**Background**

A university curling group plays demonstration games against human teams. It needs a curling stone throwing robot that drives on the ice, delivers a stone and lets it go. A second, identical robot stands in the far house and reads the stones' positions, so every unit must do both jobs.

**Goals**

- Deliver standard stones of up to 20 kg and 291 mm across, at least 114 mm tall, with handles reaching about 180 mm above the ice. The stone slides and is never lifted.
- Bring the stone to 3 m/s within 9 m, steering its own line.
- Turn the stone either way at 15 rpm or more.
- Let go on both sides together, within 0.5 s.
- View the far house from at least 1.9 m above the ice. Change between viewing and throwing within 10 s.
- Stop by a button on the robot or by radio. From 3 m/s it must stand within 7 m, and nothing raised may fall.
- Play for two hours on one charge. The batteries must come out without dismantling the robot.

**Constraints**

- When ready to throw: at most 900 mm wide, to pass the rink's gate, 1,150 mm long and 950 mm high.
- At most 100 kg without the stone, with handholds for lifting it over the step at the ice.
- 24 V supply for the drives.
- Pebbled ice, with air from -5 to 10 °C.
- Four robots a year.
- The maker is a small robotics workshop with lathes, mills, welding, printers and an electronics bench. Local suppliers cut, bend, cast, mould, form plastics and coat, and catalogue parts are available.

**Design reasoning**

**What the ice allows**

The robot will weigh about 86 kg, so with a stone I accelerate 106 kg. Reaching 3 m/s in 9 m takes 0.5 m/s², or 53 N, plus some 15 N for rolling and the sliding stone. Motors for that are easy to find. The ice may not give as much, so weight on the driven wheels matters more than power.

I use three wheels, because three always stand on the ice. A fourth would need springing to keep the driven pair loaded. The two front wheels drive and steer by their difference in speed, and a caster follows. The track is 710 mm and the wheelbase 635 mm. I estimate two thirds of the weight on the front pair, about 560 N.

The tyres are solid rubber, 240 by 80 mm. A motor beside the axle would reach 155 mm inward at axle height, just where the gripper's arms must swing. So each motor sits 363 mm above the ice, at the top of a slanted leg, and a toothed belt runs down inside. A 5:1 gearhead and a 2:1 belt turn 0.99 N m peak into 0.99 × 10 × 0.92 = 9.1 N m at the wheel. At the rated 4.5 N m the pair pushes with 2 × 4.5 / 0.12 = 75 N.

The stub axle is 20 mm steel in two 6004 bearings. The wheel's 281 N acts 52 mm outside the outer bearing, which gives 14.6 N m and 19 MPa in the shaft. Each leg is milled from a block, with a screwed cover carrying the outer bearing. One dowel locates the cover and a second, in a slot, only clocks it.

The caster trails by 45 mm. Its hollow stem passes the lead of an encoder that reads true ground speed.

**Holding a stone that must turn**

I could take the stone by its handle from above. The gripper would then have to rise about 65 mm clear at 3 m/s before the robot slows. Holding the stone round its band needs only a sideways opening, and rollers there can turn it as well.

Four polyurethane rollers, 78 mm across, hold it. Two sit behind on fixed pivots and two at the tips of swinging arms. Open, the tip rollers leave 340 mm between them, so a 291 mm stone has 24 mm each side.

Two grip motors could open the arms, but if one lagged, the stone would be nudged off line. One gearmotor turns two equal meshing gears instead, and each gear moves its arm through a crank, a bell crank and two links. At the rated 14 N m each crank gets 7 N m, which puts about 147 N in its short link and 60 N at each tip roller.

A second gearmotor turns all four rollers the same way by three belts. At 75 rpm a 291 mm stone turns at 75 × 78 / 291 = 20 rpm.

Stones differ in the height of their band. The gripper therefore hangs on four 12 mm posts that slide in bushes, 12 mm down and 3 mm up, and are locked by set screws. That is a setting before play, so it needs no motor.

**Eyes at two metres, folded under 950 mm**

A single folding pole comes first to mind. My head stands 190 mm above its folded link, so the pivot can be no higher than 760 mm. The camera is then 1,140 mm from the pivot. With 60 mm of head beyond it and the joint behind, the pole is over 1,200 mm long, which breaks the length limit. A telescope on the deck has about 480 mm for each section under a 212 mm head. It needs four sections, with play at every slide.

Two links folded over each other fit. The base axis is 543 mm up, the elbow 690 mm further and the far camera 907 mm beyond that, which makes 2,140 mm. A second camera looks 20° downward. A fisheye camera and a laser scanner at the front of the body watch the lane while the neck is folded.

Held out level and straight, the neck asks an estimated 62 N m of its base. Each joint has a frameless motor and a 160:1 strain wave gear. In cold grease I count on 0.75 × 161 × 0.6 = 72 N m. The base has a size 25 gear and the elbow a size 20. The power-off brakes hold 0.8 × 161 = 129 N m. The links are aluminium tubes of 50 by 2.5 mm, in which 62 N m makes about 15 MPa away from the holes and some 45 MPa beside them, where 6061-T6 yields at about 240. A cross pin in each clamp fixes length and twist.

The drives are hollow, with a 17.5 mm bore that passes the leads with the smaller of their plugs. The cables take up each joint's turn by twisting.

**Making four a year**

No shape here earns a mould with a long life. The frame is 10 mm 6061 plate with an 8 mm top, laser-cut and screwed edge to face with M5. A welded frame would need machining afterwards to bring the leg and neck faces true. Gripper and neck plates are also laser-cut, and their seats are then milled in one holding so that the axes agree. Shafts, hubs and drive housings are turned.

The body shell and side panels are 3 mm ABS, vacuum-formed with 2.5° of draft. The neck and head covers are printed in PETG with 2.4 mm walls, and a bent acrylic sheet closes the head's rim, with a 100 by 140 mm opening for the cameras. Motors, reducers, bearings, belts, computers and cameras are bought. Catches for a removable nose cover are on the shell; the cover is not part of this design, and the robot throws without it.

**Power and stopping**

A 24 V, 30 Ah pack feeds six servo drives, and a 12 V, 14 Ah pack feeds the computers. The stop button and the radio stop lie in series. When either opens, the drives lose torque, the contactor drops and four brakes close. The two wheel brakes give 2 × 0.5 × 10 / 0.12 = 83 N at the tyres. Stronger ones would probably only slide.

**Putting it together**

Deck, side plates, bulkhead and rear plate come first, then the caster. The gripper is built upward from its lower plate, with the belts laid in before it is closed, and its posts slide up into the deck. The legs, electrics, top plate, shell and finished neck follow. Packs, side panels and wheels go on last. Four screws free a side panel. The drive pack then slides out sideways once its stop is off, and the control pack comes out forward once its rail is off.

**Check against the brief**

- Stone size: met, with a 340 mm opening, and 362 mm of headroom for the 180 mm handles.
- 3 m/s within 9 m: (75 - 15) / 106 = 0.57 m/s², so 8 m. The torque is there. Grip is to be tested, since 75 N needs a friction coefficient of at least 0.13. If the ice gives less, the tyres' rubber or the load on them must change.
- Own line: wheel encoders, gyroscope, ground-speed encoder and body camera are fitted; to be tested.
- Stone rotation: met, 20 rpm.
- Release: the gears keep both sides together. The 21.5° take 0.11 s at full speed, and starting adds to that; to be tested.
- View: met, 2,140 mm.
- Change within 10 s: both joints need 6 s at their set speeds; to be tested in the cold.
- Stop by button or radio: both are fitted. From 3 m/s with the stone, ½ × 106 × 9 / 83 = 5.7 m, if the ice takes 83 N, a coefficient of 0.15. The 1.3 m left must cover the brakes' delay, and their maker must confirm 239 J each; to be tested.
- Raised neck holds: met, 129 against 62 N m.
- Two hours: the 12 V pack gives 14 / 5 = 2.8 h at nominal capacity. What play draws from the 24 V pack is not known, and must average under 30 / 2 = 15 A; both are to be tested in the cold.
- Batteries out: met, by six screws for the drive pack and two for the control pack.
- Size: met, 800 mm wide over the hubs, 1,025 mm long and 828 mm high.
- Mass: met at 86 kg by estimate. With one person at each side handle that is 43 kg each, which is heavy. It can injure a back, so each robot needs an aluminium ramp that hooks over the step. The ramp is 850 mm wide, to take all three wheels, and 15 times as long as the step is high. On that slope the robot pulls with 86 × 9.81 / 15 = 56 N, and the wheel brakes hold 83 N. The two braked tyres must grip for that, with a friction coefficient of about 56 / 560 = 0.1, so the ramp's top is coated with grit. Its grip when wet or frosted is to be tested. The ramp is not in the model yet: its plate and hooks must still be sized for 86 kg, and it is cut to length once the rink's step has been measured. Until then lifting remains a hazard.
- 24 V drives: met, all six motors are rated for it.
- Pebbled ice and cold air: to be tested.

Some weak spots stay open. At its top speed of 3.5 m/s the empty robot needs over 6 m to stop, and 7.8 m with a stone, so the controller must hold it to 3 m/s. The spin drive's peak of 6 N m pulls 260 N in a belt that bears 300 N, so its current limit must be set before first use. The base drive has only 10 N m in hand with the neck level and cold, so the neck must be weighed and the drive's cold torque measured before release. Changing the spin belt means lifting off the gripper's top and both arms' upper plates.

design.py (build123d, millimetres) builds the pieces and their assembly, and ends with product, the parts list, where each made piece names the folder of its shop programs. Part 1 of 4:

FILE: design.py
"""The front axle lies along x at y = 0, the robot runs toward -y, and its left side is +x.
Frame plates and shells are drawn from that datum; all else about its own axis."""

import math
from collections import defaultdict
from contextlib import contextmanager
from functools import cache
from itertools import pairwise
from typing import NamedTuple

from build123d import *


X, Y, Z = Vector(1, 0, 0), Vector(0, 1, 0), Vector(0, 0, 1)
UPWARD = (Align.CENTER, Align.CENTER, Align.MIN)
DOWNWARD = (Align.CENTER, Align.CENTER, Align.MAX)
SIDES = {"left": 1, "right": -1}


def at(point, way=Z, across=None):
    """A place: z along way, x along across."""
    return Plane(origin=point, z_dir=way, x_dir=across or (Y if abs(way.X) > 0.9 else X)).location


def both(points):
    return [(s * p[0], *p[1:]) for s in (1, -1) for p in points]


def polar(r, degrees):
    return r * math.cos(math.radians(degrees)), r * math.sin(math.radians(degrees))


def circle_of(count, across, z, first=0):
    return [(*polar(across / 2, first + 360 * k / count), z) for k in range(count)]


class Row(NamedTuple):
    """Screws of one size. grip: what they clamp; way: the side they come from; seats: where their heads bear."""

    size: float
    length: int
    grip: float
    way: Vector
    seats: list
    head: str = "Cap"

    def moved(self, place):
        frame = Plane(place)
        return self._replace(way=frame.from_local_coords(self.way) - frame.origin, seats=[frame.from_local_coords(Vector(s)) for s in self.seats])

    def on(self, side):
        return self._replace(way=Vector(side * self.way.X, self.way.Y, self.way.Z), seats=[(side * x, y, z) for x, y, z in self.seats])


class Belt(NamedTuple):
    """A toothed belt. back: its thickness behind the teeth; line: from their roots to its cords."""

    name: str
    pitch: float
    tooth: float
    back: float
    line: float


class Reducer(NamedTuple):
    """A strain wave unit: its diameters, and the screws of its fixed ring and its output."""

    size: int
    outside: float
    output: float
    flexspline: float
    ring_screws: Row
    output_screws: Row


# ---------------------------------------------------------------- standard parts
PITCH = {2.5: 0.45, 3: 0.5, 4: 0.7, 5: 0.8, 6: 1, 8: 1.25}  # ISO 261 coarse
CLEARANCE = {2.5: 2.9, 3: 3.4, 4: 4.5, 5: 5.5, 6: 6.6, 8: 9}  # ISO 273 medium
HEADS = {  # the standard, and for each size: across the head, its height, the key
    "Cap": ("ISO4762", {2.5: (4.5, 2.5, 2), 3: (5.5, 3, 2.5), 4: (7, 4, 3), 5: (8.5, 5, 4), 6: (10, 6, 5), 8: (13, 8, 6)}),
    "Button": ("ISO7380", {3: (5.7, 1.65, 2), 4: (7.6, 2.2, 2.5), 5: (9.5, 2.75, 3), 6: (10.5, 3.3, 4)}),
    "Sunk": ("ISO10642", {4: (8.96, 2.48, 2.5)}),
    "Set": ("ISO4026", {4: (4, 0, 2)}),
}
BEARINGS = {6900: (10, 22, 6), 6805: (25, 37, 7), 6004: (20, 42, 12), 6005: (25, 47, 12)}
KEY_DEPTHS = {4: (2.5, 1.8), 6: (3.5, 2.8)}  # DIN 6885: in the shaft, in the hub
WASHERS = {5: (5.3, 15, 1.2), 6: (6.4, 12, 1.6), 8: (8.4, 23, 4)}  # ISO 7093, ISO 7089, DIN 6340
STOP_WASHER = (6.6, 22, 2)  # ISO 7094
HTD_5M, GT_3M, BELT_W, FLANGE_T = Belt("5M", 5, 2.06, 2, 0.57), Belt("3MGT", 3, 1.14, 1.27, 0.38), 15, 1
LEAD_IN = 0.4
DOWEL_ZONE, DOWEL_GAUGED = 0.02, 3  # the position tolerance of paired dowel holes, and how deep it is gauged
PRESS, JOURNAL, BOND = 0.02, 0.01, 0.04  # tight in a seat; in a bearing's bore, and round the smallest bearings; play for retaining compound

# ---------------------------------------------------------------- frame
PLATE = 10
DECK_Z, TOP_Z, TOP_T = 250, 440, 8
FLOOR_Z, ROOF_Z = DECK_Z + PLATE, TOP_Z + TOP_T
DECK_FRONT, DECK_REAR, TOP_FRONT, TOP_REAR = 25, 715, -40, 640
SIDE_X, BULKHEAD_Y, REAR_Y, REAR_TOP = 124, 135, 690, 410  # inner and front faces
SIDE_MID, SIDE_OUT = SIDE_X + PLATE / 2, SIDE_X + PLATE
BULKHEAD_MID, BULKHEAD_BACK, PANEL_Y = BULKHEAD_Y + PLATE / 2, BULKHEAD_Y + PLATE, REAR_Y + PLATE
HANDLE_X, HANDLE_FRONT, HANDLE_REAR, HANDLE_BAR = 352, 165, 355, 14
MOTOR_WAY = 62  # half the opening for the gripper's motors
DECK_SCREWS = Row(5, 20, PLATE, -Z, both([*((SIDE_MID, y, DECK_Z) for y in (175, 300, 425, 550, 670)), *((x, BULKHEAD_MID, DECK_Z) for x in (90, 170, 245)), (70, REAR_Y + PLATE / 2, DECK_Z)]))
GUSSET_SCREWS = Row(5, 20, PLATE, -Z, both([(SIDE_MID, y, DECK_Z) for y in (50, 115)]))
TOP_SCREWS = Row(5, 20, TOP_T, Z, both([*((SIDE_MID, y, ROOF_Z) for y in (-15, 110, 200, 340, 480, 620)), *((x, BULKHEAD_MID, ROOF_Z) for x in (90, 245))]))
BULKHEAD_SCREWS = Row(5, 20, PLATE, -Y, both([(SIDE_MID, BULKHEAD_Y, z) for z in (300, 400)]))
REAR_SCREWS = Row(5, 20, PLATE, X, [(SIDE_OUT, REAR_Y + PLATE / 2, z) for z in (290, 380)])

# ---------------------------------------------------------------- wheels and legs
TYRE_D, TYRE_W, TRACK, WHEELBASE, TREAD_BLOCKS = 240, 80, 710, 635, 36
AXLE_Z, AXLE_D = TYRE_D / 2, 20
RIM_D, RIM_LIP_D, WEB_Z, HUB_D, HUB_NOSE, HUB_FLOOR, HUB_END = 140, 164, 30, 40, -46, 19.5, 45  # from the tyre's middle
TYRE_BORE = RIM_D - 3  # stretched over the rim
HUB_SCREWS = Row(6, 14, 6, Z, circle_of(6, 83, WEB_Z + 6), "Button")
HUB_KEY_Z, HUB_KEY_L = -12, 40
LEG_X, LEG_SPLIT, LEG_OUT, LEG_BOSS, LEG_TOP, LEG_R = 253, 295, 301, 312, 404, 54
LEG_MID = (LEG_X + LEG_SPLIT) / 2
LEG_FLOOR, MOTOR_FLOOR = 268, 259  # floors of the belt room
LEG_BEARINGS = (256, 297)
LEG_LIP_D, PULLEY_KEY_L, PULLEY_KEY_Z = 36, 22, -73
AXLE_SCREW = Row(8, 20, WASHERS[8][2] + 1, Z, [(0, 0, HUB_FLOOR + WASHERS[8][2])])
WHEEL_TEETH, MOTOR_TEETH = 40, 20
BELT_SPAN, BELT_LEAN, BELT_TAKE_UP = 257, 19, 4  # for a belt of 665
BELT_WAY = Vector(0, *polar(1, 90 - BELT_LEAN))
MOTOR_AT = Vector(LEG_X, 0, AXLE_Z) + BELT_WAY * BELT_SPAN
LEG_SCREWS = Row(6, 25, PLATE, Y, [(LEG_MID, BULKHEAD_BACK, z) for z in (278, 330, 388)])
LEG_DOWELS = [(LEG_MID, BULKHEAD_Y, z) for z in (304, 358)]
LEG_DOWEL_D, LEG_DOWEL_L = 8, 20
COVER_SCREWS = Row(4, 16, LEG_OUT - LEG_SPLIT, X, [(LEG_OUT, y, z) for y, z in ((-45, 108), (14, 75), (-22, 192), (7, 262), (36, 335), (126, 394), (126, 290), (72, 175))], "Button")
COVER_DOWELS = [(LEG_SPLIT, y, z) for y, z in ((-20, 78), (125, 344))]
COVER_DOWEL_D, COVER_DOWEL_L = 5, 12
COVER_SLOT_W, COVER_SLOT_L = COVER_DOWEL_D + 0.04, 7  # the dowel by the axle locates the cover; the far one only clocks it, in a slot

# Gearmotors, from the gearhead's face along the shaft.
SHAFT_D, SHAFT_STEP, SHAFT_END, SHAFT_KEY_Z, SHAFT_KEY_L = 12, 9, 29.5, 19, 16
SHAFT_SEAT = SHAFT_END + 0.5
SHAFT_SCREW = Row(5, 12, 1.7, Z, [(0, 0, SHAFT_SEAT + WASHERS[5][2])], "Button")
WHEEL_PILOT_D, GRIP_PILOT_D = 25, 24
WHEEL_MOTOR_SCREWS = Row(5, 16, MOTOR_FLOOR - LEG_X, Z, circle_of(4, 44, MOTOR_FLOOR - LEG_X))  # a key reaches them beside and between the belt's runs
WHEEL_MOTOR = at(MOTOR_AT, X, BELT_WAY)
WHEEL_MOTOR_D, WHEEL_ENCODER_D = 52, 36

# ---------------------------------------------------------------- caster
TRAIL, SWING_R = 45, 114
SWIVEL_Y = WHEELBASE - TRAIL
FORK_X, FORK_T, FORK_W, CROWN_Z, CROWN_T = -HUB_NOSE, 15, 90, 244, 12
CROWN_TOP = CROWN_Z + CROWN_T
CASTER_ROOF = FLOOR_Z + PLATE
STEM_D, STEM_BORE, STEM_PILOT, STEM_BEARINGS, STEM_END, SWIVEL_PILOT = 25, 10, 20, (265, 304), 326, 72
STEM_NUT_Z, STEM_PITCH, STEM_RELIEF = STEM_BEARINGS[1] + BEARINGS[6005][2], 1.5, 3
SLIP_RING_POST = 15  # the housing ends under the lock nut, which lies open to its spanner and key
SLIP_RING_Z = STEM_NUT_Z + SLIP_RING_POST
FORK_SCREWS = Row(6, 25, FORK_T, X, [(FORK_X + FORK_T, WHEELBASE + y, CROWN_Z + CROWN_T / 2) for y in (-22, 0, 22)])
STEM_SCREWS = Row(5, 16, 5, Z, circle_of(4, 46, CROWN_TOP + 5, 45), "Button")
SWIVEL_SCREWS = Row(5, 16, 8, Z, circle_of(6, 86, CASTER_ROOF + 8))
SLIP_RING_SCREWS = Row(3, 8, 3, Z, circle_of(3, 55, SLIP_RING_Z + 3))
CASTER_SCREWS = Row(5, 20, PLATE, Z, both([(x, y, CASTER_ROOF) for x, y in ((55, 474), (108, 474), (108, 510), (108, 672))]))
SWIVEL = Pos(0, SWIVEL_Y, 0)
ENCODER_SHAFT = 8
ENCODER_SCREWS = Row(3, 10, 3, Z, circle_of(2, 50, 3, 90))
REAR_ENCODER = at((-FORK_X - FORK_T, WHEELBASE, AXLE_Z), -X, Y)

# ---------------------------------------------------------------- gripper
STONE_D, STONE_H, STONE_HELD_Y, STONE_Y = 280, 115, -70, -105
GRIP_T, GRIP_LOW, GRIP_HIGH, ARM_LOW, ARM_HIGH = 8, 92, 156, 102, 146
GRIP_FLOOR, GRIP_TOP, ARM_FLOOR = GRIP_LOW + GRIP_T, GRIP_HIGH + GRIP_T, ARM_LOW + GRIP_T
GRIP_HALF, GRIP_REAR, GRIP_EAR, GRIP_LIP_D = 137, 255, 28, 18
ROLLER_D, ROLLER_Z, ROLLER_H, ROLLER_CORE, ROLLER_SHAFT = 78, 53, 35, 26, 10
PIVOT, BELL, GEAR_Y, SPIN_Y = (109, 73), (156, 160), 188, 132
GEAR_MODULE, GEAR_TEETH, GEAR_BACKLASH, GEAR_FACE, GEAR_HUB = 2, 31, 0.15, 12, 20
GEAR_X = GEAR_MODULE * GEAR_TEETH / 2
CRANK_R, BELL_IN, BELL_OUT, BELL_BORE = 48, 40, 43, 14
ARM_OPEN, GRIP_CLOSED, GRIP_RANGE = 13, 21.5, 23.5  # degrees at the arm; at the gears, on a stone and empty
ARM_TIP, ARM_PIN, ARM_END_R = (51, -223), (67, -102), 25  # from the pivot, closed
ARM_WAY, ARM_IDLER_AT, ARM_IDLER_TRAVEL = Vector(ARM_TIP).normalized(), 45, 12  # for a belt of 630
ARM_IDLERS, ARM_SPACERS = [(p.X, p.Y) for p in (ARM_WAY * ARM_IDLER_AT, Vector(ARM_TIP) - ARM_WAY * ARM_IDLER_AT)], [(49, -28), (79, -150)]
ARM = Pos(*PIVOT) * Rot(0, 0, ARM_OPEN)
GUIDE, TENSIONER, TENSION_TRAVEL, GRIP_SPACER = (68, 76), (41, 113), 8, (122, 125)  # for a belt of 684
IDLER_D, IDLER_L, IDLER_CORE, PIN_D = 22, 18, 12, 8  # the back of a 3 mm belt may be bent round 19
SPIN_TEETH, ARM_BELT_Z, SPIN_BELT_Z, LANES_Z = 48, 112, 129, 128  # one belt below the lanes' parting and one above
PULLEY_SET_Z, ROLLER_FLAT = 120, 4
LINK_Z, LINK_W, BUSH_D, LINK_PIN_D = 137, 14, 8, 6
FRONT_POST, REAR_POST, POST_D, FRONT_POST_TOP = (88, 108), (104, 238), 12, 420
GRIP_DROP, GRIP_RISE = 12, 3  # the posts slide in the deck's bushes to set the rollers on the stone's band
BAR_Z, BAR_T, BUSH_BODY, BUSH_L, BUSH_FLANGE, BUSH_SET_Z = 322, 15, 20, 25, 5, -20
REAR_POST_STEP, REAR_POST_TOP = FLOOR_Z - BUSH_L - GRIP_RISE, FLOOR_Z + BUSH_FLANGE + GRIP_DROP
GUARD_Y, GUARD_R = 160, 56
CRANK_PIN, BELL_PIN_IN, BELL_PIN_OUT = Vector(GEAR_X, GEAR_Y + CRANK_R), Vector(BELL[0], BELL[1] + BELL_IN), Vector(BELL[0] + BELL_OUT, BELL[1])
ARM_LINK_PIN, TIP = (ARM * Pos(*ARM_PIN)).position, (ARM * Pos(*ARM_TIP)).position
GRIP_MOTOR, SPIN_MOTOR, GRIP_SENSOR = at((-GEAR_X, GEAR_Y, GRIP_TOP), -Z), at((0, SPIN_Y, GRIP_TOP), -Z), Pos(GEAR_X, GEAR_Y, GRIP_TOP)
GRIP_MOTOR_SCREWS = Row(4, 16, GRIP_T, Z, circle_of(4, 35, GRIP_T, 45), "Sunk")
CRANK_SCREWS = Row(4, 20, GEAR_FACE, Z, circle_of(2, 31, SHAFT_SEAT, 90))
NIP_PINS = [(0, GEAR_Y + y) for y in (-22, 22)]  # keep fingers out of the gears' mesh
GRIP_PINS = both([GUIDE, TENSIONER, GRIP_SPACER]) + NIP_PINS
LOWER_PIN_SCREWS = Row(4, 16, GRIP_T, -Z, [(*p, GRIP_LOW) for p in GRIP_PINS], "Button")
UPPER_PIN_SCREWS = Row(4, 16, GRIP_T, Z, [(*p, GRIP_TOP) for p in GRIP_PINS], "Button")
LOWER_ARM_SCREWS = Row(4, 16, GRIP_T, -Z, [(*p, ARM_LOW) for p in ARM_IDLERS + ARM_SPACERS], "Button")
UPPER_ARM_SCREWS = Row(4, 16, GRIP_T, Z, [(*p, ARM_HIGH + GRIP_T) for p in ARM_IDLERS + ARM_SPACERS], "Button")
FRONT_POST_FEET = Row(6, 20, GRIP_T, -Z, both([(*FRONT_POST, GRIP_HIGH)]))
REAR_POST_FEET = Row(6, 80, GRIP_TOP - GRIP_LOW, -Z, both([(*REAR_POST, GRIP_LOW)]))
POST_HEAD = Row(6, 12, STOP_WASHER[2], Z, [(0, 0, STOP_WASHER[2])], "Button")
BUSH_SCREWS = Row(3, 12, BUSH_FLANGE, Z, circle_of(2, 28, BUSH_FLANGE))
DECK_BUSHES = [Pos(*p, FLOOR_Z) * Rot(0, 0, turn) for post, turn in ((FRONT_POST, 0), (REAR_POST, 180)) for p in both([post])]
BAR_BUSHES = [Pos(*p, BAR_Z + BAR_T) for p in both([FRONT_POST])]
GUARD_SCREWS = Row(4, 10, 3, Z, both([(GUARD_R + 8, 200, GRIP_TOP + 3)]), "Button")

# ---------------------------------------------------------------- neck
BASE_Y, BASE_Z, LOWER_LINK, LINK_OFFSET = 52, 543, 690, 47.5
ELBOW_Y, ELBOW_Z, UPPER_Z = BASE_Y + LOWER_LINK, BASE_Z + LINK_OFFSET, BASE_Z + 2 * LINK_OFFSET
BASE, ELBOW = Pos(0, BASE_Y, BASE_Z), Pos(0, ELBOW_Y, ELBOW_Z)
NECK_RANGE, ELBOW_RANGE = 90, 180
TUBE_D, TUBE_WALL = 50, 2.5
CHEEK_X, CHEEK_T, CHEEK_HALF, CABLE_HOLE_AT, CABLE_HOLE_D = 36, 12, 28, 72, 22
CLAMP_AT, CLAMP_L, CLAMP_H, CLAMP_LUG, CLAMP_SLIT = 105, 40, 60, 42, 2
HEAD_CLAMP_Y = -52
LOWER_TUBE = (BASE_Y + CLAMP_AT - CLAMP_L / 2, ELBOW_Y - CLAMP_AT + CLAMP_L / 2)
UPPER_TUBE = (HEAD_CLAMP_Y - CLAMP_L / 2, LOWER_TUBE[1])
CLAMP_BOLTS = Row(5, 20, CHEEK_T, -X, [(-CHEEK_X - CHEEK_T, y, z) for y in (-12, 12) for z in (-20, 20)])
CLAMP_DOWELS, CLAMP_DOWEL_D, CLAMP_DOWEL_L = [(-CHEEK_X, y, 0) for y in (-12, 12)], 6, 12  # carry the link's moment
CROSS_PIN_L = 14  # through the clamp's back into the tube: sets the link's length and twist
BRACKET_T = 6
BRACKET_BOLTS = Row(5, 14, BRACKET_T, -X, [(-CHEEK_X - BRACKET_T, y, z) for _, y, z in CLAMP_BOLTS.seats])
CLAMP_SCREWS = Row(5, 25, 15, Z, [(33, y, 14) for y in (-11, 11)])
BOSS_FLOOR = 3
LUG_SCREWS = Row(4, 10, BOSS_FLOOR, X, [(CLAMP_LUG + BOSS_FLOOR, 0, z) for z in (-16, 16)])
HOOD_SCREWS = Row(4, 12, 5, -Z, [(x, 0, -CLAMP_H / 2 - 5) for x in (-29, 22)])
BASE_CLAMP, KNUCKLE_CLAMP, ELBOW_CLAMP = Pos(0, CLAMP_AT, 0), Pos(0, -CLAMP_AT, -LINK_OFFSET) * Rot(0, 0, 180), Pos(0, -CLAMP_AT, LINK_OFFSET)
HEAD_CLAMP = Pos(0, HEAD_CLAMP_Y, UPPER_Z)
COVER_SEAT = CHEEK_X + CHEEK_T + BOSS_FLOOR
BASE_CAP_SCREWS = Row(4, 10, BOSS_FLOOR, -X, [(-COVER_SEAT, CLAMP_AT, 0), (-COVER_SEAT, 52, 21)])
ELBOW_CAP_SCREWS = Row(4, 10, BOSS_FLOOR, -X, [(-COVER_SEAT, -CLAMP_AT, LINK_OFFSET), (-COVER_SEAT, -32, 58)])
KNUCKLE_CUP_SCREWS = Row(4, 10, BOSS_FLOOR, X, [(COVER_SEAT, y, -z) for _, y, z in ELBOW_CAP_SCREWS.seats])
PEDESTAL_CUP_SCREWS = Row(4, 10, BOSS_FLOOR, X, [(COVER_SEAT, y, -42) for y in (-40, 40)])
PEDESTAL_R, FOOT_X, FOOT_T = 49, -30, 14
PEDESTAL_SCREWS = Row(6, 20, TOP_T, -Z, [(x, BASE_Y + y, TOP_Z) for x in (-18, 22) for y in (-32, 20)])
PEDESTAL_DOWELS = [(2, BASE_Y + y, ROOF_Z) for y in (-32, 36)]
NECK_WAY, NECK_WAY_D, CAMERA_WAY, CAMERA_WAY_D = (66, BASE_Y), 40, (-62, 0), 26
REST_Y, REST_TOP, REST_D, REST_HOLE_D = 590, 499.5, 22, 28
REST_SCREW = Row(6, 20, TOP_T, -Z, [(0, REST_Y, TOP_Z)])

# The neck drive
DRIVE = at((-CHEEK_X, 0, 0), X, Y)
NECK_RATIO, HOUSING_D, OUTPUT_PILOT, MOUNT_PILOT = 160, 94, 40, 76
NOSE_Z, REDUCER_BACK, STATOR_Z, ROTOR_Z, STACK, CAP_Z, BRAKE_Z, READER_Z, DRIVE_END = 19, 28.5, 37, 39, 20, 63, 72, 84, 88
DRIVE_BEARINGS, SEAL_D, SEAL_W, SEAL_LIP_D = (25, CAP_Z), 32, 4, 27
FLOAT_PLAY, END_FLOAT = 0.02, 0.3  # the rear bearing slides in the cap and stands clear of its lip
STATOR_D, CAP_D, ROTOR_SEAT, ROTOR_END_D, HUB_RING_D, CABLE_TUBE_D, CABLE_BORE = 60, 72, 27, 24, 34, 20, 17.5
BASE_REDUCER = Reducer(25, 107, 84, 63, Row(4, 30, REDUCER_BACK - 8, -Z, circle_of(12, 96, 8, 15)), Row(6, 20, CHEEK_T, -Z, circle_of(6, 72, -CHEEK_T, 30)))
ELBOW_REDUCER = Reducer(20, 90, 70, 50, Row(3, 30, REDUCER_BACK - 8, -Z, circle_of(12, 83, 8, 15)), Row(5, 20, CHEEK_T, -Z, circle_of(6, 60, -CHEEK_T, 30)))
MOUNT_SCREWS = Row(4, 20, CHEEK_T, Z, circle_of(8, 85, 2 * CHEEK_X + CHEEK_T, 22.5))
CAP_SCREWS = Row(3, 16, BRAKE_Z - CAP_Z, Z, circle_of(4, 66, BRAKE_Z, 45))
BRAKE_D, BRAKE_SCREWS = 58, Row(3, 25, DRIVE_END - BRAKE_Z, Z, circle_of(3, 52, DRIVE_END, 30))
STATOR_LEAD = (0, 27)
MOTOR_SOCKET, READER_SOCKET = (at((x, -12, DRIVE_END + 5), -Y) for x in (19, -19))
BASE_BACK, ELBOW_BACK = BASE * DRIVE, ELBOW * DRIVE * Rot(0, 0, -90)  # the sockets face the way that the cables come

# ---------------------------------------------------------------- skin
SHELL_WALL, WIDEST_Z, SHELL_GAP, SHELL_DRAFT, SHELL_END, FLANK_X, FLANK_Y = 3, 300, 1, 2.5, 734.5, 137, 138
BODY_ROWS = [  # y, half width, underside, crown, depth of the trough for the neck
    (-125, 305, 215, 503, 0), (-20, 312, 215, 501, 0), (60, 317, 214, 498, 4), (180, 320, 213, 504, 12), (360, 309, 215, 517, 21),
    (480, 279, 220, 510, 15), (600, 225, 230, 487, 0), (680, 178, 250, 463, 0), (760, 124, 282, 437, 0),
]
FRONT_LEAN, FRONT_EDGE = 28, 12
FRONT = Plane((0, -50, TOP_Z), x_dir=X, z_dir=(0, *polar(1, 180 - FRONT_LEAN)))
FRONT_ARCH = both([(284, -170), (284, 17, 92)])  # in the front face
NECK_NOTCH = both([(107, -140), (107, 2, 8), (72, 2, 8), (72, 114, 8)])
LEG_NOTCH = [(-140, 290), (FLANK_Y + 20, 290), (FLANK_Y + 20, 392), (88, 392, 7), (62, 348, 7), (-140, 368)]
FLANK_PLAN = [(350, FLANK_Y), (260, FLANK_Y, 50), (256, 330, 700), (226, 490, 600), (172, 625, 500), (FLANK_X, 690, 60), (FLANK_X, SHELL_END + 20), (350, SHELL_END + 20)]  # the seam on the shoulder
HANDLE_SLOT = ((HANDLE_FRONT + HANDLE_REAR) / 2, DECK_Z + PLATE / 2, HANDLE_REAR - HANDLE_FRONT + 14, PLATE + 4)
SHELL_POSTS = [(215, 105, 35), (215, 345, 50), (75, 595, 30)]  # x, y, length
DIMPLE_RIM_R, DIMPLE_FLOOR_R = 7, 5
SHELL_SCREWS = Row(4, 10, SHELL_WALL, Z, both([(x, y, ROOF_Z + h + SHELL_WALL) for x, y, h in SHELL_POSTS]), "Button")
FLANK_POST_X, FLANK_POST_Y, FLANK_EAR_SEAT, FLANK_EAR_TURN, FLANK_EAR_Z = 309, 172, (161, 683), 32, (325, 392)  # the side panels' fixings
FLANK_EAR_WAY = Vector(polar(1, FLANK_EAR_TURN))
FLANK_FRONT_SCREWS = Row(4, 12, SHELL_WALL, X, [(FLANK_POST_X + SHELL_WALL, FLANK_POST_Y, z) for z in (290, 365)], "Button")
FLANK_REAR_SCREWS = Row(4, 12, SHELL_WALL, FLANK_EAR_WAY, [(*FLANK_EAR_SEAT, z) for z in FLANK_EAR_Z], "Button")
FLANK_POST_SCREWS = Row(5, 20, PLATE, -Z, both([(x, FLANK_POST_Y, DECK_Z) for x in (269, 283)]))
FLANK_EAR_SCREWS = Row(4, 16, PLATE, -X, [(SIDE_X, y, z) for y in (665, 684) for z in FLANK_EAR_Z])
NOSE_POST_L = 35  # these posts and the catches take the nose cover
NOSE_POSTS = Row(4, 0, 0, -Z, both([(190, 0, TOP_Z - NOSE_POST_L)]))
NOSE_CATCHES = [FRONT.location * Pos(x, y, 0) * Rot(0, 0, turn) for x, y, turn in ((120, 45, 90), (-120, 45, 90), (288, -40, 0), (-288, -40, 180))]
BEZEL_Y, BEZEL_T, BEZEL_Z = 735, 20, 362
BEZEL_SCREWS = Row(4, 16, 10, Y, both([(104, BEZEL_Y + 10, z) for z in (322, 398)]))

WALL, SEAM = 2.4, 0.3  # printed covers; their lengths suit the printer
LOWER_ROWS = [(80, 64, 40), (255, 63, 37), (553, 63, 37), (745, 66, 37)]  # y, half width, half height, as folded
UPPER_ROWS = [(-40, 45, 45), (-14, 45, 45), (12, 35, 36), (55, 31, 33), (305, 35, 34), (430, 50, 35), (553, 63, 36), (745, 66, 37)]
LOWER_SEAMS, UPPER_SEAMS = (255, 404, 553), (55, 305, 553)
LOWER_SLEEVE_SCREWS = [y for a, b in pairwise(LOWER_SEAMS) for y in (a + 35, b - 35)]
UPPER_SLEEVE_SCREWS = [30, *(y for a, b in pairwise(UPPER_SEAMS) for y in (a + 35, b - 35))]
SLEEVE_SEAT = TUBE_D / 2 + 3.5
BARREL_R, BARREL_X, BARREL_EDGE, FIXED_SPLIT, MOVING_SPLIT = 58, 68, 12, -33, -35
BARREL_GAP, MITRE, MITRE_END = 2.5, 35, 22
HEAD_Y, HEAD_TOP, HEAD_WIDEST, HEAD_HALF_W, HEAD_HALF_D = -119, 828, 565, 141, 106
HEAD_ON_BED = 45  # the head's shells lie across the printer's bed
FACE_R, FACE_T, FACE_Z = 113, 2, 631
FACE_WINDOW, DRIVER_HOLE_D = (-50, -65, 50, 75, 12), 7  # a driver reaches the hood's screws by the window, the dome's by holes
INSERT_D, INSERT_L = 5, 8
DOME_SCREWS = Row(4, 12, 5, -Z, both([(90, HEAD_Y + y, UPPER_Z - 5) for y in (-52, 52)]))

# ---------------------------------------------------------------- cameras and electrics
CAMERA_SCREW_Z, CAMERA_HALF, C_MOUNT = (-10, -30), 17, 25.4
BODY_CAMERA = at((0, -62, 476), -Y, Z)
FAR_CAMERA = at((CAMERA_HALF - CHEEK_X, -165, 625), -Z, X)
CAMERA_BLOCK = 42
NEAR_CAMERA = at((CAMERA_HALF - CHEEK_X + CAMERA_BLOCK, -104, 600), Vector(0, *polar(1, -70)), X)
BODY_CAMERA_SCREWS = Row(3, 10, 6, -X, [(-CAMERA_HALF - 6, 0, z) for z in CAMERA_SCREW_Z])
FAR_CAMERA_SCREWS = BODY_CAMERA_SCREWS
NEAR_CAMERA_SCREWS = Row(3, 10, 6, -X, [(-CAMERA_HALF - 6, 0, z) for z in CAMERA_SCREW_Z])
BLOCK_SCREWS = Row(4, 16, BRACKET_T, -X, [(-CAMERA_HALF - CAMERA_BLOCK - BRACKET_T, y, -20) for y in (-11, 11)])
HOLDER_SCREWS = Row(3, 16, 11, Z, both([(18, -71, ROOF_Z + 11)]))
SCANNER = at((0, -12, TOP_Z), -Z)
SCANNER_SCREWS = Row(3, 12, TOP_T, -Z, both([(20, 0, -TOP_T)]))
STIRRUP_X, STIRRUP_Y, STIRRUP_Z, STIRRUP_BAR = 56, -30, 362, 8
STIRRUP_SCREWS = Row(4, 16, TOP_T, Z, both([(STIRRUP_X - STIRRUP_BAR / 2, STIRRUP_Y, ROOF_Z)]))
SMALL_PACK, SMALL_PACK_AT = (98, 100, 66), (203.5, BULKHEAD_Y - 50, FLOOR_Z)
LARGE_PACK, LARGE_PACK_AT = (144, 150, 120), (206.5, 255, FLOOR_Z)
STOP_W, STOP_L = 14, 44
PACK_STOPS = [Pos(place) * Pos(side * (size[0] + STOP_W) / 2, 0, 0) for size, place, side in ((SMALL_PACK, SMALL_PACK_AT, -1), (LARGE_PACK, LARGE_PACK_AT, 1))]
STOP_SCREWS = Row(4, 20, PLATE, Z, [(0, y, PLATE) for y in (-14, 14)])
STRAP_T, STRAP_R, STRAP_W, STRAP_FOOT, BAND_W, BAND_L = 2, 3, 25, 22, 60, 70
STRAP_HALF = [(LARGE_PACK[1] / 2, LARGE_PACK[2]), (LARGE_PACK[1] / 2, 0), (LARGE_PACK[1] / 2 + STRAP_FOOT + STRAP_T, 0)]
STRAP_LINE = [*((-y, z) for y, z in reversed(STRAP_HALF)), *STRAP_HALF]
STRAPS = [Pos(LARGE_PACK_AT) * Pos(x, 0, 0) for x in (-38, 38)]
STRAP_SCREWS = Row(4, 10, STRAP_T, Z, [(0, s * (LARGE_PACK[1] / 2 + 17), STRAP_T) for s in (1, -1)], "Button")
RAIL_Z, RAIL_W, RAIL_T = 290, 20, 12
RAIL_Y = BULKHEAD_Y - SMALL_PACK[1] - RAIL_W
RAIL_SCREWS = Row(4, 20, PLATE, -X, [(SIDE_X, RAIL_Y + y, RAIL_Z + RAIL_T / 2) for y in (5, 15)])
BAND, BAND_HIGH = Pos(SMALL_PACK_AT[0], RAIL_Y + RAIL_W, RAIL_Z + RAIL_T), FLOOR_Z + SMALL_PACK[2] - RAIL_Z - RAIL_T
BAND_LINE = [(-RAIL_W, 0), (0, 0), (0, BAND_HIGH), (BAND_L, BAND_HIGH)]
BAND_SCREWS = Row(4, 10, STRAP_T, Z, both([(18, -14, STRAP_T)]), "Button")
SMALL_PACK_PORT, LARGE_PACK_PORT = at((-SMALL_PACK[0] / 2, -15, 42), -X), at((0, LARGE_PACK[1] / 2, 70), Y)
SERVO_SCREWS = Row(3, 10, 4, Z, both([(32, 0, 4)]))
WHEEL_SERVOS = [at((s * 192, BULKHEAD_Y, 414), -Y) for s in (1, -1)]
BAY_SERVOS = [at((x, y, FLOOR_Z), Z, Y) for x in (-180, -245) for y in (205, 295)]
COMPUTER = Pos(0, 410, FLOOR_Z)
COMPUTER_SCREWS = Row(4, 16, PLATE, -Z, both([(55, y, -PLATE) for y in (-40, 40)]))
CONTROLLER = at((-SIDE_OUT, 450, 350), -X, Y)
CONTROLLER_SCREWS = Row(3, 16, PLATE, -Z, both([(55, y, -PLATE) for y in (-32, 32)]))
BOARD_POST, BOARD_T, VISION_T = 10, 2.4, 1.6
VISION = at((SIDE_OUT + BOARD_POST, 455, 350), X, Y)
VISION_SCREWS = Row(3, 6, VISION_T, Z, both([(78.7, y, VISION_T) for y in (-77.5, 77.5)]))  # Mini-ITX, evenly spaced
BOARD, BOARD_SIZE = Pos(0, 280, FLOOR_Z + BOARD_POST), (170, 100)
OUTLETS = [(25 * k - 62.5, -38) for k in range(6)]  # the board's plugs
BATTERY_PLUG, CONTACTOR_PLUG, SHUNT_PLUG = (62, 22), (44, 8), (-72, -2)
ENABLE_PLUGS = [(15 * k - 68, 44) for k in range(6)]
COIL_PLUG, STOP_PLUG, RADIO_STOP_PLUG, RELEASE_PLUG = (-60, 24), (2, 13), (-14, 13), (-13, 22)
BOARD_SCREWS = Row(3, 8, BOARD_T, Z, both([(BOARD_SIZE[0] / 2 - 5, s * (BOARD_SIZE[1] / 2 - 5), BOARD_T) for s in (1, -1)]))
RADIO, GYRO, CONTACTOR, TERMINALS = Pos(-175, 250, ROOF_Z), Pos(0, 45, FLOOR_Z), Pos(-186, 48, FLOOR_Z), Pos(-194, 92, FLOOR_Z)
RADIO_SCREWS, GYRO_SCREWS, CONTACTOR_SCREWS, TERMINAL_SCREWS = (Row(3, 10, 3, Z, both([(x, 0, 3)])) for x in (42, 24, 28, 48))
FUSE_BLOCK, FUSE_HOLDER, SHUNT, RADIO_STOP = at((212, 404, FLOOR_Z), Z, Y), Pos(80, 55, FLOOR_Z), at((-195, 404, FLOOR_Z), Z, Y), Pos(-160, 60, ROOF_Z)
FUSE_BOX_H, SHUNT_H = 24, 36
FUSE_BLOCK_SCREWS, FUSE_HOLDER_SCREWS, SHUNT_SCREWS, RADIO_STOP_SCREWS = (Row(3, 10, 3, Z, both([(x, 0, 3)])) for x in (34, 28, 55, 41))
PACK_LEAD, CLIP_AXIS, CLIPPED_Z = 5.5, 4, (317, 339, 361)  # the packs' leads along the left side plate
CLIPS = [at((SIDE_X, y, z), -X, Y) for y in (370, 530) for z in CLIPPED_Z]
CLIP_SCREW = Row(3, 8, 2, Z, [(0, 9.5, 2)])
PLUG_NOSE, PLUG_L, PLUG_SIZES = 5, 7, {"Plug": 1, "Power plug": 1, "Motor plug": 1.5, "Pack plug": 2}  # the units' keyed sockets
# A servo drive's sockets: motor encoder, bus, a second sensor, enable with brake release, supply, and phases with the brake output
FEEDBACK, BUS_IN, BUS_OUT, SENSOR, ENABLE, SUPPLY, MOTOR = (Pos(x, y, 32) for x, y in ((-18, 16), (0, 16), (18, 16), (-18, 1), (0, 1), (-12, -15), (12, -15)))
COMPUTER_PORTS = [at((22 * k - 55, -53, 28), -Y) for k in range(6)]
CONTROLLER_PORTS = [at((14 * k - 35, -52, 12), -Y) for k in range(6)]
VISION_PORTS = [at((-85, 22 * k - 44, 8), -X) for k in range(5)]
CAMERA_PORT = at((0, 0, -41), -Z)
PANEL_D, PANEL_T, PANEL_RECESS_D, PANEL_BACK = 22, 6, 40, 48  # IEC 60947-5-1: a hole of 22.3 in a panel of 6 at most
MAIN_SWITCH, CHARGE_SOCKET, RELEASE_SWITCH = (at((x, REAR_Y + PANEL_T, z), Y) for x, z in ((50, 358), (0, 338), (0, 384)))
BUTTON_POST = 30  # brings the mushroom out past the bezel, where a palm or foot strikes it
STOP_BUTTON = at((-50, PANEL_Y + BUTTON_POST + PANEL_T, 358), Y)
BUTTON_SCREWS = Row(4, 12, PANEL_T, Z, both([(22, y, 0) for y in (-22, 22)]), "Button")


def posts_under(row, length):
    """The studs of the standoffs that a row of screws goes into."""
    return Row(row.size, 6, 0, row.way, [Vector(s) - row.way * (row.grip + length) for s in row.seats])


# ================================================================ sketches and features
def outline(corners):
    """A face through corners (x, y) or (x, y, radius)."""
    points, runs = [Vector(c[:2]) for c in corners], []
    for k, corner in enumerate(corners):
        back, on = (points[k - 1] - points[k]).normalized(), (points[(k + 1) % len(points)] - points[k]).normalized()
        reach = corner[2] / math.tan(math.acos(back.dot(on)) / 2) if len(corner) > 2 else 0
        runs.append((points[k] + back * reach, -back, points[k] + on * reach))
    edges = []
    for (start, way, end), following in zip(runs, runs[1:] + runs[:1]):
        if (end - start).length > 1e-6:
            edges.append(Edge.make_tangent_arc(start, way, end))
        edges.append(Edge.make_line(end, following[0]))
    face = Face(Wire(edges))
    return face if face.normal_at().Z > 0 else -face


def symmetric(half):
    """A face from its +x half."""
    return outline([*half, *((-c[0], *c[1:]) for c in reversed(half))])


def right_half(corners):
    return [c for c in corners if c[0] > 0]


def wrap(wheels, grow=0):
    """A face bounded by a line drawn anticlockwise round circles (x, y, r); a negative r is passed on its other side."""
    spans = []
    for (x0, y0, r0), (x1, y1, r1) in pairwise([*wheels, wheels[0]]):
        a, b = Vector(x0, y0), Vector(x1, y1)
        out = Vector(polar(1, math.degrees(math.atan2(y1 - y0, x1 - x0) - math.acos((r0 - r1) / (b - a).length))))
        spans.append((a + out * (r0 + grow), b + out * (r1 + grow)))
    edges = []
    for (a, b), (c, _) in pairwise([*spans, spans[0]]):
        edges += [Edge.make_line(a, b), Edge.make_tangent_arc(b, (b - a).normalized(), c)]
    return Face(Wire(edges))


def window(x0, y0, x1, y1, r):
    return outline([(x0, y0, r), (x1, y0, r), (x1, y1, r), (x0, y1, r)])


def section(steps):
    """Half the section of a round piece, from (diameter, z) or (diameter, z, chamfer)."""
    points, out = [Vector(s[0] / 2, 0, s[1]) for s in steps], []
    for k, step in enumerate(steps):
        neighbours = points[k - 1], points[(k + 1) % len(points)]
        out += [points[k] + (n - points[k]).normalized() * step[2] for n in neighbours] if len(step) > 2 else [points[k]]
    return Face(Wire.make_polygon(out))


def ring(outside, inside, z0, z1, edge=0):
    broken = (edge,) if edge else ()
    return section([(inside, z0), (outside, z0, *broken), (outside, z1, *broken), (inside, z1)])


def bore(d, depth, seats, way=Z, start=0, mode=Mode.SUBTRACT):
    """Round holes that go in against way, from start below each seat."""
    with Locations([at(Vector(s) - way * start, way) for s in seats]):
        Cylinder(d / 2, depth, align=DOWNWARD, mode=mode)


def countersink(d, across, seats, way=Z):
    with Locations([at(s, way) for s in seats]):
        Cone(d / 2, across / 2, (across - d) / 2, align=DOWNWARD, mode=Mode.SUBTRACT)


def seat(d, depth, seats, way=Z):
    """A bore that fits, with its lead-in."""
    bore(d, depth, seats, way)
    countersink(d, d + 2 * LEAD_IN, seats, way)


def dowel_holes(d, length, seats, way):
    """Blind and reamed, with the pilot drill's room below."""
    bore(d, length / 2 + 1, seats, way)
    bore(d - 0.2, length / 2 + 2.5, seats, way)


def clear(*rows):
    for row in rows:
        bore(CLEARANCE[row.size], row.grip, row.seats, row.way)
        if row.head == "Sunk":
            countersink(CLEARANCE[row.size], HEADS["Sunk"][1][row.size][0] + 0.04, row.seats, row.way)


def tap(*rows, through=None):
    """Threads for these screws: through a plate that thick, or blind with the tap drill's room below."""
    for row in rows:
        depth = through or row.length - row.grip + 2
        bore(row.size, depth, row.seats, row.way, row.grip)
        if not through:
            bore(round(row.size - PITCH[row.size] + 0.01, 1), 3 * PITCH[row.size], row.seats, row.way, row.grip + depth)


def threads(*rows):
    """The tapped holes of a bought unit, as the product lists them."""
    return [{"male": False, "d": r.size, "pitch": PITCH[r.size], "from": Vector(s) - r.way * r.grip, "to": Vector(s) - r.way * (r.length + 2)} for r in rows for s in r.seats]


def keyseat(shaft_d, width, length, z):
    """DIN 6885 A, P9, toward +x."""
    with BuildSketch(Plane.YZ.offset(shaft_d / 2 - KEY_DEPTHS[width][0])) as slot:
        with Locations((0, z)):
            SlotOverall(length, width - PRESS, rotation=90)
    extrude(slot.sketch, width, mode=Mode.SUBTRACT)


def keyway(bore_d, width, z0, z1):
    """DIN 6885, toward +x."""
    with Locations((0, 0, z0)):
        Box(bore_d / 2 + KEY_DEPTHS[width][1], width, z1 - z0, align=(Align.MIN, Align.CENTER, Align.MIN), mode=Mode.SUBTRACT)


def block(x0, y0, z0, x1, y1, z1, mode=Mode.ADD):
    with Locations((x0, y0, z0)):
        Box(x1 - x0, y1 - y0, z1 - z0, align=Align.MIN, mode=mode)


def mirrored(piece):
    with BuildPart() as other:
        add(piece)
        mirror(about=Plane.YZ, mode=Mode.REPLACE)
    return other.part


def row_at(rows, s):
    """The sizes at s on a smooth curve through rows, which never overshoots them."""
    rates = [[(v - u) / (b[0] - a[0]) for u, v in zip(a, b)] for a, b in pairwise(rows)]
    slopes = [rates[0], *([2 * p * q / (p + q) if p * q > 0 else 0 for p, q in zip(a, b)] for a, b in pairwise(rates)), rates[-1]]
    k = max(j for j in range(len(rows) - 1) if j == 0 or s >= rows[j][0])
    h = rows[k + 1][0] - rows[k][0]
    t = (s - rows[k][0]) / h
    return [(1 + 2 * t) * (1 - t) ** 2 * a + t * (1 - t) ** 2 * h * p + t * t * (3 - 2 * t) * b + t * t * (t - 1) * h * q for a, b, p, q in zip(rows[k], rows[k + 1], slopes[k], slopes[k + 1])]


def oval(degrees, fullness):
    """A point of the unit oval: fullness 2 is a circle, 6 nearly a square."""
    c, s = polar(1, degrees)
    return polar((abs(c) ** fullness + abs(s) ** fullness) ** (-1 / fullness), degrees)


def lofted(rings, wall, closed):
    """A smooth solid through rings of points, each square to y; with wall, the room inside it."""
    wires = []
    for k, points in enumerate(rings):
        before, after, moved = rings[max(k - 1, 0)], rings[min(k + 1, len(rings) - 1)], []
        for i, p in enumerate(points):
            along = points[(i + 1) % len(points)] - points[i - 1] if closed else points[min(i + 1, len(points) - 1)] - points[max(i - 1, 0)]
            inward, step = Vector(-along.Z, 0, along.X).normalized(), after[i] - before[i]
            moved.append(p + inward * wall * math.hypot(1, step.dot(inward) / step.Y))
        curve = Edge.make_spline(moved, periodic=closed, parameters=list(range(len(moved) + closed)))
        wires.append(Wire([curve] if closed else [curve, Edge.make_line(moved[-1], moved[0])]))
    return Solid.make_loft(wires)


# ================================================================ skin
@cache
def hull(wall):
    """The body's skin, uncut; with wall, the room inside it."""
    rings, first, last = [], BODY_ROWS[0][0], BODY_ROWS[-1][0]
    for k in range(18):
        y, half, low, high, trough = row_at(BODY_ROWS, first + (last - first) * k / 17)
        points = []
        for degrees in range(-90, 270, 6):
            upper = 0 < degrees < 180
            u, v = oval(degrees, 5 if upper else 3.5)
            rise = v * (high - WIDEST_Z if upper else WIDEST_Z - low)
            x = u * (half - abs(rise) * math.tan(math.radians(SHELL_DRAFT)))
            dip = upper * trough * math.cos(min(abs(x) / 100, 1) * math.pi / 2) ** 2
            points.append(Vector(x, y, WIDEST_Z + rise - dip))
        rings.append(points)
    return lofted(rings, wall, closed=True)


def dimples(wall, *rows):
    """Flat seats, formed into a shell, for its screws; the sheet is rounded over the rim and bridges the floor's corner."""
    with Locations([at(Vector(s) - row.way * wall, row.way) for row in rows for s in row.seats]):
        Cone(6 + 0.4 * wall, 24 + 0.4 * wall, 18, align=UPWARD, mode=Mode.SUBTRACT)
    for kind, radius in ((GeomType.BSPLINE, DIMPLE_RIM_R - wall), (GeomType.CIRCLE, DIMPLE_FLOOR_R)):
        fillet([e for f in faces().filter_by(GeomType.CONE) for e in f.edges().filter_by(kind)], radius)


@cache
def shell_form(wall):
    with BuildPart() as form:
        add(hull(wall))
        split(bisect_by=Plane.XY.offset(WIDEST_Z + 20 - wall))
        split(bisect_by=FRONT.offset(-wall), keep=Keep.BOTTOM)
        front = next(f for f in form.faces().filter_by(GeomType.PLANE) if f.normal_at().dot(FRONT.z_dir) > 0.99)
        fillet(front.edges().sort_by(SortBy.LENGTH)[-1], FRONT_EDGE - wall)
        dimples(wall, SHELL_SCREWS)
    return form.part


@cache
def flank_form(wall):
    with BuildPart() as form:
        add(hull(wall))
        split(bisect_by=Plane.YZ.offset(FLANK_X - 7 - wall))
        dimples(wall, FLANK_FRONT_SCREWS, FLANK_REAR_SCREWS)
    return form.part


def flank_opening(side):
    """What the body shell leaves to a side panel, with the seam's gap."""
    plan = outline([(side * x, *rest) for x, *rest in FLANK_PLAN])
    return Pos(0, 0, WIDEST_Z) * Face(plan.outer_wire().offset_2d(SHELL_GAP))


def make_body_shell():
    with BuildPart() as shell:
        add(shell_form(0))
        split(bisect_by=Plane.XZ.offset(-SHELL_END))
        add(shell_form(SHELL_WALL), mode=Mode.SUBTRACT)
        extrude(FRONT * symmetric(right_half(FRONT_ARCH)), 8, both=True, mode=Mode.SUBTRACT)
        extrude(Plane.YZ * outline(LEG_NOTCH), 340, both=True, mode=Mode.SUBTRACT)
        for side in (1, -1):
            extrude(flank_opening(side), 250, dir=Z, mode=Mode.SUBTRACT)
        extrude(Pos(0, 0, TOP_Z) * symmetric(right_half(NECK_NOTCH)), 90, mode=Mode.SUBTRACT)
        bore(REST_HOLE_D, 60, [(0, REST_Y, REST_TOP + 10)])
        clear(SHELL_SCREWS)
    return shell.part


@cache
def make_left_panel():
    """Comes off sideways over the handle, however the neck stands."""
    y, z, length, width = HANDLE_SLOT
    with BuildPart() as field:
        extrude(Pos(0, 0, WIDEST_Z) * outline(FLANK_PLAN), 250)
        block(FLANK_X, FLANK_Y, 200, 350, SHELL_END + 20, WIDEST_Z)
        split(bisect_by=Plane.XZ.offset(-SHELL_END))
    with BuildPart() as panel:
        add(flank_form(0))
        add(field.part, mode=Mode.INTERSECT)
        add(flank_form(SHELL_WALL), mode=Mode.SUBTRACT)
        with BuildSketch(Plane.YZ.offset(260)):
            with Locations((y, z)):
                SlotOverall(length, width)
        extrude(amount=70, mode=Mode.SUBTRACT)
        clear(FLANK_FRONT_SCREWS, FLANK_REAR_SCREWS)
    return panel.part


def make_right_panel():
    return mirrored(make_left_panel())


def make_panel_post():
    """Stands on the deck behind the leg, for a side panel's front screws."""
    top, back = FLANK_FRONT_SCREWS.seats[-1][2] + 10, FLANK_POST_X - 18
    with BuildPart() as post:
        with BuildSketch(Plane.XZ.offset(-FLANK_POST_Y)):
            add(outline([(262, FLOOR_Z), (300, FLOOR_Z), (FLANK_POST_X, 280, 3), (FLANK_POST_X, top, 3), (back, top, 3), (back, 312, 20), (262, 280, 3)]))
        extrude(amount=PLATE / 2, both=True)
        tap(FLANK_POST_SCREWS, FLANK_FRONT_SCREWS)
    return post.part

def make_panel_ear():
    """Stands out from the side plate, for one of a side panel's rear screws."""
    level, face, half = Pos(0, 0, -FLANK_EAR_Z[0]), Vector(FLANK_EAR_SEAT) - FLANK_EAR_WAY * SHELL_WALL, Z.cross(FLANK_EAR_WAY) * 7
    with BuildPart() as ear:
        extrude(outline([(SIDE_OUT, 659), (152, 659, 3), *((p.X, p.Y, 2) for p in (face - half, face + half)), (SIDE_OUT, 690)]), PLATE / 2, both=True)
        tap(FLANK_EAR_SCREWS.moved(level), FLANK_REAR_SCREWS.moved(level))
    return ear.part


def make_nose_catch():
    """A barb with a lead-in; the nose cover's sprung tabs snap under four of these."""
    with BuildPart() as catch:
        with BuildSketch(Plane.XZ):
            add(outline([(-3, 0), (8, 0), (8, 8), (-2, 8), (-8, 4.5), (-8, 3), (-3, 3)]))
        extrude(amount=3, both=True)
    return catch.part


def make_rear_bezel():
    with BuildPart() as bezel:
        with BuildSketch(Plane.XZ.offset(-BEZEL_Y)):
            with Locations((0, BEZEL_Z)):
                RectangleRounded(282, 172, 46)
                RectangleRounded(176, 92, 22, mode=Mode.SUBTRACT)
        extrude(amount=-BEZEL_T)
        with BuildSketch(Plane.XZ.offset(-BEZEL_Y - BEZEL_T)):
            with Locations((0, BEZEL_Z)):
                RectangleRounded(246, 136, 32)
        extrude(amount=BEZEL_T - BEZEL_SCREWS.grip, mode=Mode.SUBTRACT)
        clear(BEZEL_SCREWS)
    return bezel.part


def link_body(rows, y0, y1, wall=0.0):
    """A neck link's skin from y0 to y1, about its tube; with wall, the room inside, open at both ends."""
    y0, y1, rings = y0 - bool(wall), y1 + bool(wall), []
    for k in range(8):
        y, half_w, half_h = row_at(rows, y0 + (y1 - y0) * k / 7)
        fullness = row_at([(-40, 2), (55, 2.6), (305, 3), (553, 4.5), (745, 4.5)], y)[1] if rows is UPPER_ROWS else 4.5
        rings.append([Vector(half_w * u, y, half_h * v) for u, v in (oval(7.5 + 15 * step, fullness) for step in range(24))])
    return lofted(rings, wall, closed=True)


def sleeve_screws(stations):
    return Row(2.5, 6, SLEEVE_SEAT - TUBE_D / 2, -Z, [(0, y, -SLEEVE_SEAT) for y in stations])


def sleeve(rows, y0, y1, stations):
    """A closed length of cover that rides on the tube by two ribs."""
    screws = sleeve_screws([y for y in stations if y0 < y < y1])
    with BuildPart() as ribs:
        block(-7, y0 - 5, -70, 7, y1 + 5, 70)
        bore(TUBE_D + 0.6, y1 - y0 + 10, [(0, y1 + 5, 0.3)], Y)
    with BuildPart() as cover:
        add(link_body(rows, y0 + SEAM / 2, y1 - SEAM / 2))
        add(link_body(rows, y0, y1, WALL).cut(ribs.part), mode=Mode.SUBTRACT)
        clear(screws._replace(grip=screws.grip + 1))
        bore(6, 30, screws.seats, -screws.way)
    return cover.part


def make_lower_sleeve():
    return sleeve(LOWER_ROWS, *LOWER_SEAMS[:2], LOWER_SLEEVE_SCREWS)


def make_slim_sleeve():
    return sleeve(UPPER_ROWS, *UPPER_SEAMS[:2], UPPER_SLEEVE_SCREWS)


def make_tapered_sleeve():
    return sleeve(UPPER_ROWS, *UPPER_SEAMS[1:], UPPER_SLEEVE_SCREWS)


def make_head_collar():
    with BuildPart() as collar:
        add(sleeve(UPPER_ROWS, -28, UPPER_SEAMS[0], UPPER_SLEEVE_SCREWS))
        add(Pos(0, 0, -UPPER_Z) * egg(-0.5), mode=Mode.SUBTRACT)
    return collar.part


def barrel(wheels, side, wall=0.0):
    """The swelling of a cover over a joint, closed toward that side of x, with a rounded edge."""
    with BuildPart() as swelling:
        extrude(Plane.YZ.offset(side * (BARREL_X - wall)) * wrap(wheels, -wall), 2 * BARREL_X, dir=X * -side)
        fillet(swelling.faces().sort_by(Axis((0, 0, 0), X * side))[-1].edges(), BARREL_EDGE - wall)
    return swelling.part


def end_cover(bodies, rooms, split_x, side, screws, mitre=None, end=0):
    """What lies on one side of split_x of a hollow link's end, with bosses for its two screws."""
    with BuildPart() as room:
        add(rooms)
        bore(13, 30, screws.seats, -screws.way, -screws.grip)
    with BuildPart() as cover:
        add(bodies)
        add(room.part, mode=Mode.SUBTRACT)
        split(bisect_by=Plane((split_x, 0, 0), z_dir=X * side))
        if mitre:
            split(bisect_by=mitre)
        if end:
            split(bisect_by=Plane.XZ.offset(end))
        clear(screws)
        bore(8, 30, screws.seats, -screws.way)
    return cover.part


def base_link(start, wall=0.0):
    return Pos(0, -BASE_Y, 0) * link_body(LOWER_ROWS, BASE_Y + start, LOWER_SEAMS[0] - SEAM / 2, wall)


def make_base_cap():
    wheels = [(0, 0, 46), (56, 0, 42)]
    return end_cover([base_link(40), barrel(wheels, -1)], [base_link(40, WALL), barrel(wheels, -1, WALL)], MOVING_SPLIT, -1, BASE_CAP_SCREWS)


def make_base_cup():
    start = BARREL_R + BARREL_GAP
    return end_cover([base_link(start)], [base_link(start, WALL)], MOVING_SPLIT, 1, LUG_SCREWS.moved(BASE_CLAMP))


def elbow_link(level, wall=0.0):
    """The end at the elbow of the upper (1) or lower (-1) link."""
    return Pos(0, -ELBOW_Y, level * LINK_OFFSET) * link_body(UPPER_ROWS if level > 0 else LOWER_ROWS, LOWER_SEAMS[-1] + SEAM / 2, ELBOW_Y - 10, wall)


def elbow_wheels(level):
    return [(0, 0, BARREL_R), (3, 72 * level, 14), (-45, 56 * level, 30)][::level]


def elbow_mitre(level):
    """Where a link's cover ends, so that it butts on the other's barrel with the neck straight."""
    way = Vector(0, *polar(1, 180 - level * MITRE))
    return Plane(way * (BARREL_R + BARREL_GAP), z_dir=way)


def make_knuckle_cup():
    return end_cover([elbow_link(-1), barrel(elbow_wheels(-1), 1)], [elbow_link(-1, WALL), barrel(elbow_wheels(-1), 1, WALL)], FIXED_SPLIT, 1, KNUCKLE_CUP_SCREWS)


def make_knuckle_cap():
    return end_cover([elbow_link(-1)], [elbow_link(-1, WALL)], FIXED_SPLIT, -1, LUG_SCREWS.moved(KNUCKLE_CLAMP), elbow_mitre(-1), MITRE_END)


def make_elbow_cap():
    return end_cover([elbow_link(1), barrel(elbow_wheels(1), -1)], [elbow_link(1, WALL), barrel(elbow_wheels(1), -1, WALL)], MOVING_SPLIT, -1, ELBOW_CAP_SCREWS)


def make_elbow_cup():
    return end_cover([elbow_link(1)], [elbow_link(1, WALL)], MOVING_SPLIT, 1, LUG_SCREWS.moved(ELBOW_CLAMP), elbow_mitre(1), MITRE_END)


def make_pedestal_cup():
    wheels = [(0, 0, BARREL_R - 1), (0, -80, BARREL_R - 1)]
    return end_cover([barrel(wheels, 1)], [barrel(wheels, 1, WALL)], FIXED_SPLIT, 1, PEDESTAL_CUP_SCREWS, Plane.XY.offset(-52))


@cache
def egg(wall):
    """The head, uncut; with wall, the room inside it."""
    height, rings = HEAD_TOP - HEAD_WIDEST - wall, []
    for degrees in (-14, -7, 0, 7, 14, 22, 30, 38, 46, 54, 62, 70, 77, 83, 87):
        t = math.sin(math.radians(degrees))
        half_w, half_d = ((half - wall) * (1 - abs(t) ** n) ** (1 / n) for half, n in ((HEAD_HALF_W, 2.3), (HEAD_HALF_D, 2.5)))
        rings.append(Wire([Edge.make_ellipse(half_w, half_d, Plane((0, HEAD_Y, HEAD_WIDEST + height * t), x_dir=X, z_dir=Z))]))
    return Solid.make_loft(rings)


HEAD = Pos(0, HEAD_Y, UPPER_Z) * Rot(0, 0, -HEAD_ON_BED)


def head_half(side, lug_h):
    """The head's shell above (1) or below (-1) the tube's axis, with the lugs that join the two."""
    with BuildPart() as room:
        add(egg(WALL))
        for x, y, _ in DOME_SCREWS.seats:
            extrude(Pos(0, 0, UPPER_Z - side) * wrap([(x, y, 7), (1.5 * x, HEAD_Y + 1.5 * (y - HEAD_Y), 12)]), side * (lug_h + 1), mode=Mode.SUBTRACT)
        if side < 0:
            block(-40, HEAD_CLAMP_Y - 12, UPPER_Z - CLAMP_H / 2 - HOOD_SCREWS.grip, 40, 0, UPPER_Z - CLAMP_H / 2, Mode.SUBTRACT)
    with BuildPart() as half:
        add(egg(0))
        add(room.part, mode=Mode.SUBTRACT)
        split(bisect_by=Plane.XY.offset(UPPER_Z), keep=Keep.TOP if side > 0 else Keep.BOTTOM)
        bore(TUBE_D + 2, 30, [(0, 0, UPPER_Z)], Y)
    return half.part


def across_bed(shell):
    with BuildPart() as turned:
        add(HEAD.inverse() * shell)
    return turned.part


def make_head_dome():
    with BuildPart() as dome:
        add(head_half(1, INSERT_L))
        bore(INSERT_D, INSERT_L, DOME_SCREWS.seats, DOME_SCREWS.way, DOME_SCREWS.grip)  # for M4 heat-set inserts
    return across_bed(dome.part)


def face_patch(inset, radius, opened=False):
    """The oval of the head's rim, on a cylinder round x."""
    cylinder = Face.revolve(Edge.make_line((-160, 0, -radius), (160, 0, -radius)).rotate(Axis.X, -85), 170, Axis.X)
    with BuildPart(mode=Mode.PRIVATE) as plan:
        with BuildSketch():
            Ellipse(HEAD_HALF_W - 1.2 - inset, (HEAD_HALF_D - inset) * radius / FACE_R)
            if opened:
                add(window(*FACE_WINDOW), mode=Mode.SUBTRACT)
                with Locations([(x, y - HEAD_Y) for x, y, _ in DOME_SCREWS.seats]):
                    Circle(DRIVER_HOLE_D / 2, mode=Mode.SUBTRACT)
        extrude(amount=-2 * radius)
    patch = (cylinder & plan.part).faces()[0]
    return patch if patch.normal_at().Z < 0 else -patch


def make_head_hood():
    with BuildPart() as hood:
        add(head_half(-1, DOME_SCREWS.grip))
        with BuildSketch(Plane.YZ):
            with Locations((HEAD_Y, FACE_Z)):
                Circle(FACE_R)
                Rectangle(2 * FACE_R + 20, 40)
        extrude(amount=HEAD_HALF_W + 10, both=True, mode=Mode.INTERSECT)
        add(Pos(0, HEAD_Y, FACE_Z) * Solid.thicken(face_patch(1.6, FACE_R + 0.5), -4), mode=Mode.SUBTRACT)
        clear(DOME_SCREWS, HOOD_SCREWS.moved(HEAD_CLAMP))
    return across_bed(hood.part)


def make_head_face():
    """A sheet bent round x, which closes the hood's rim."""
    with BuildPart() as face:
        add(Solid.thicken(face_patch(0.4, FACE_R, opened=True), FACE_T))
    return face.part
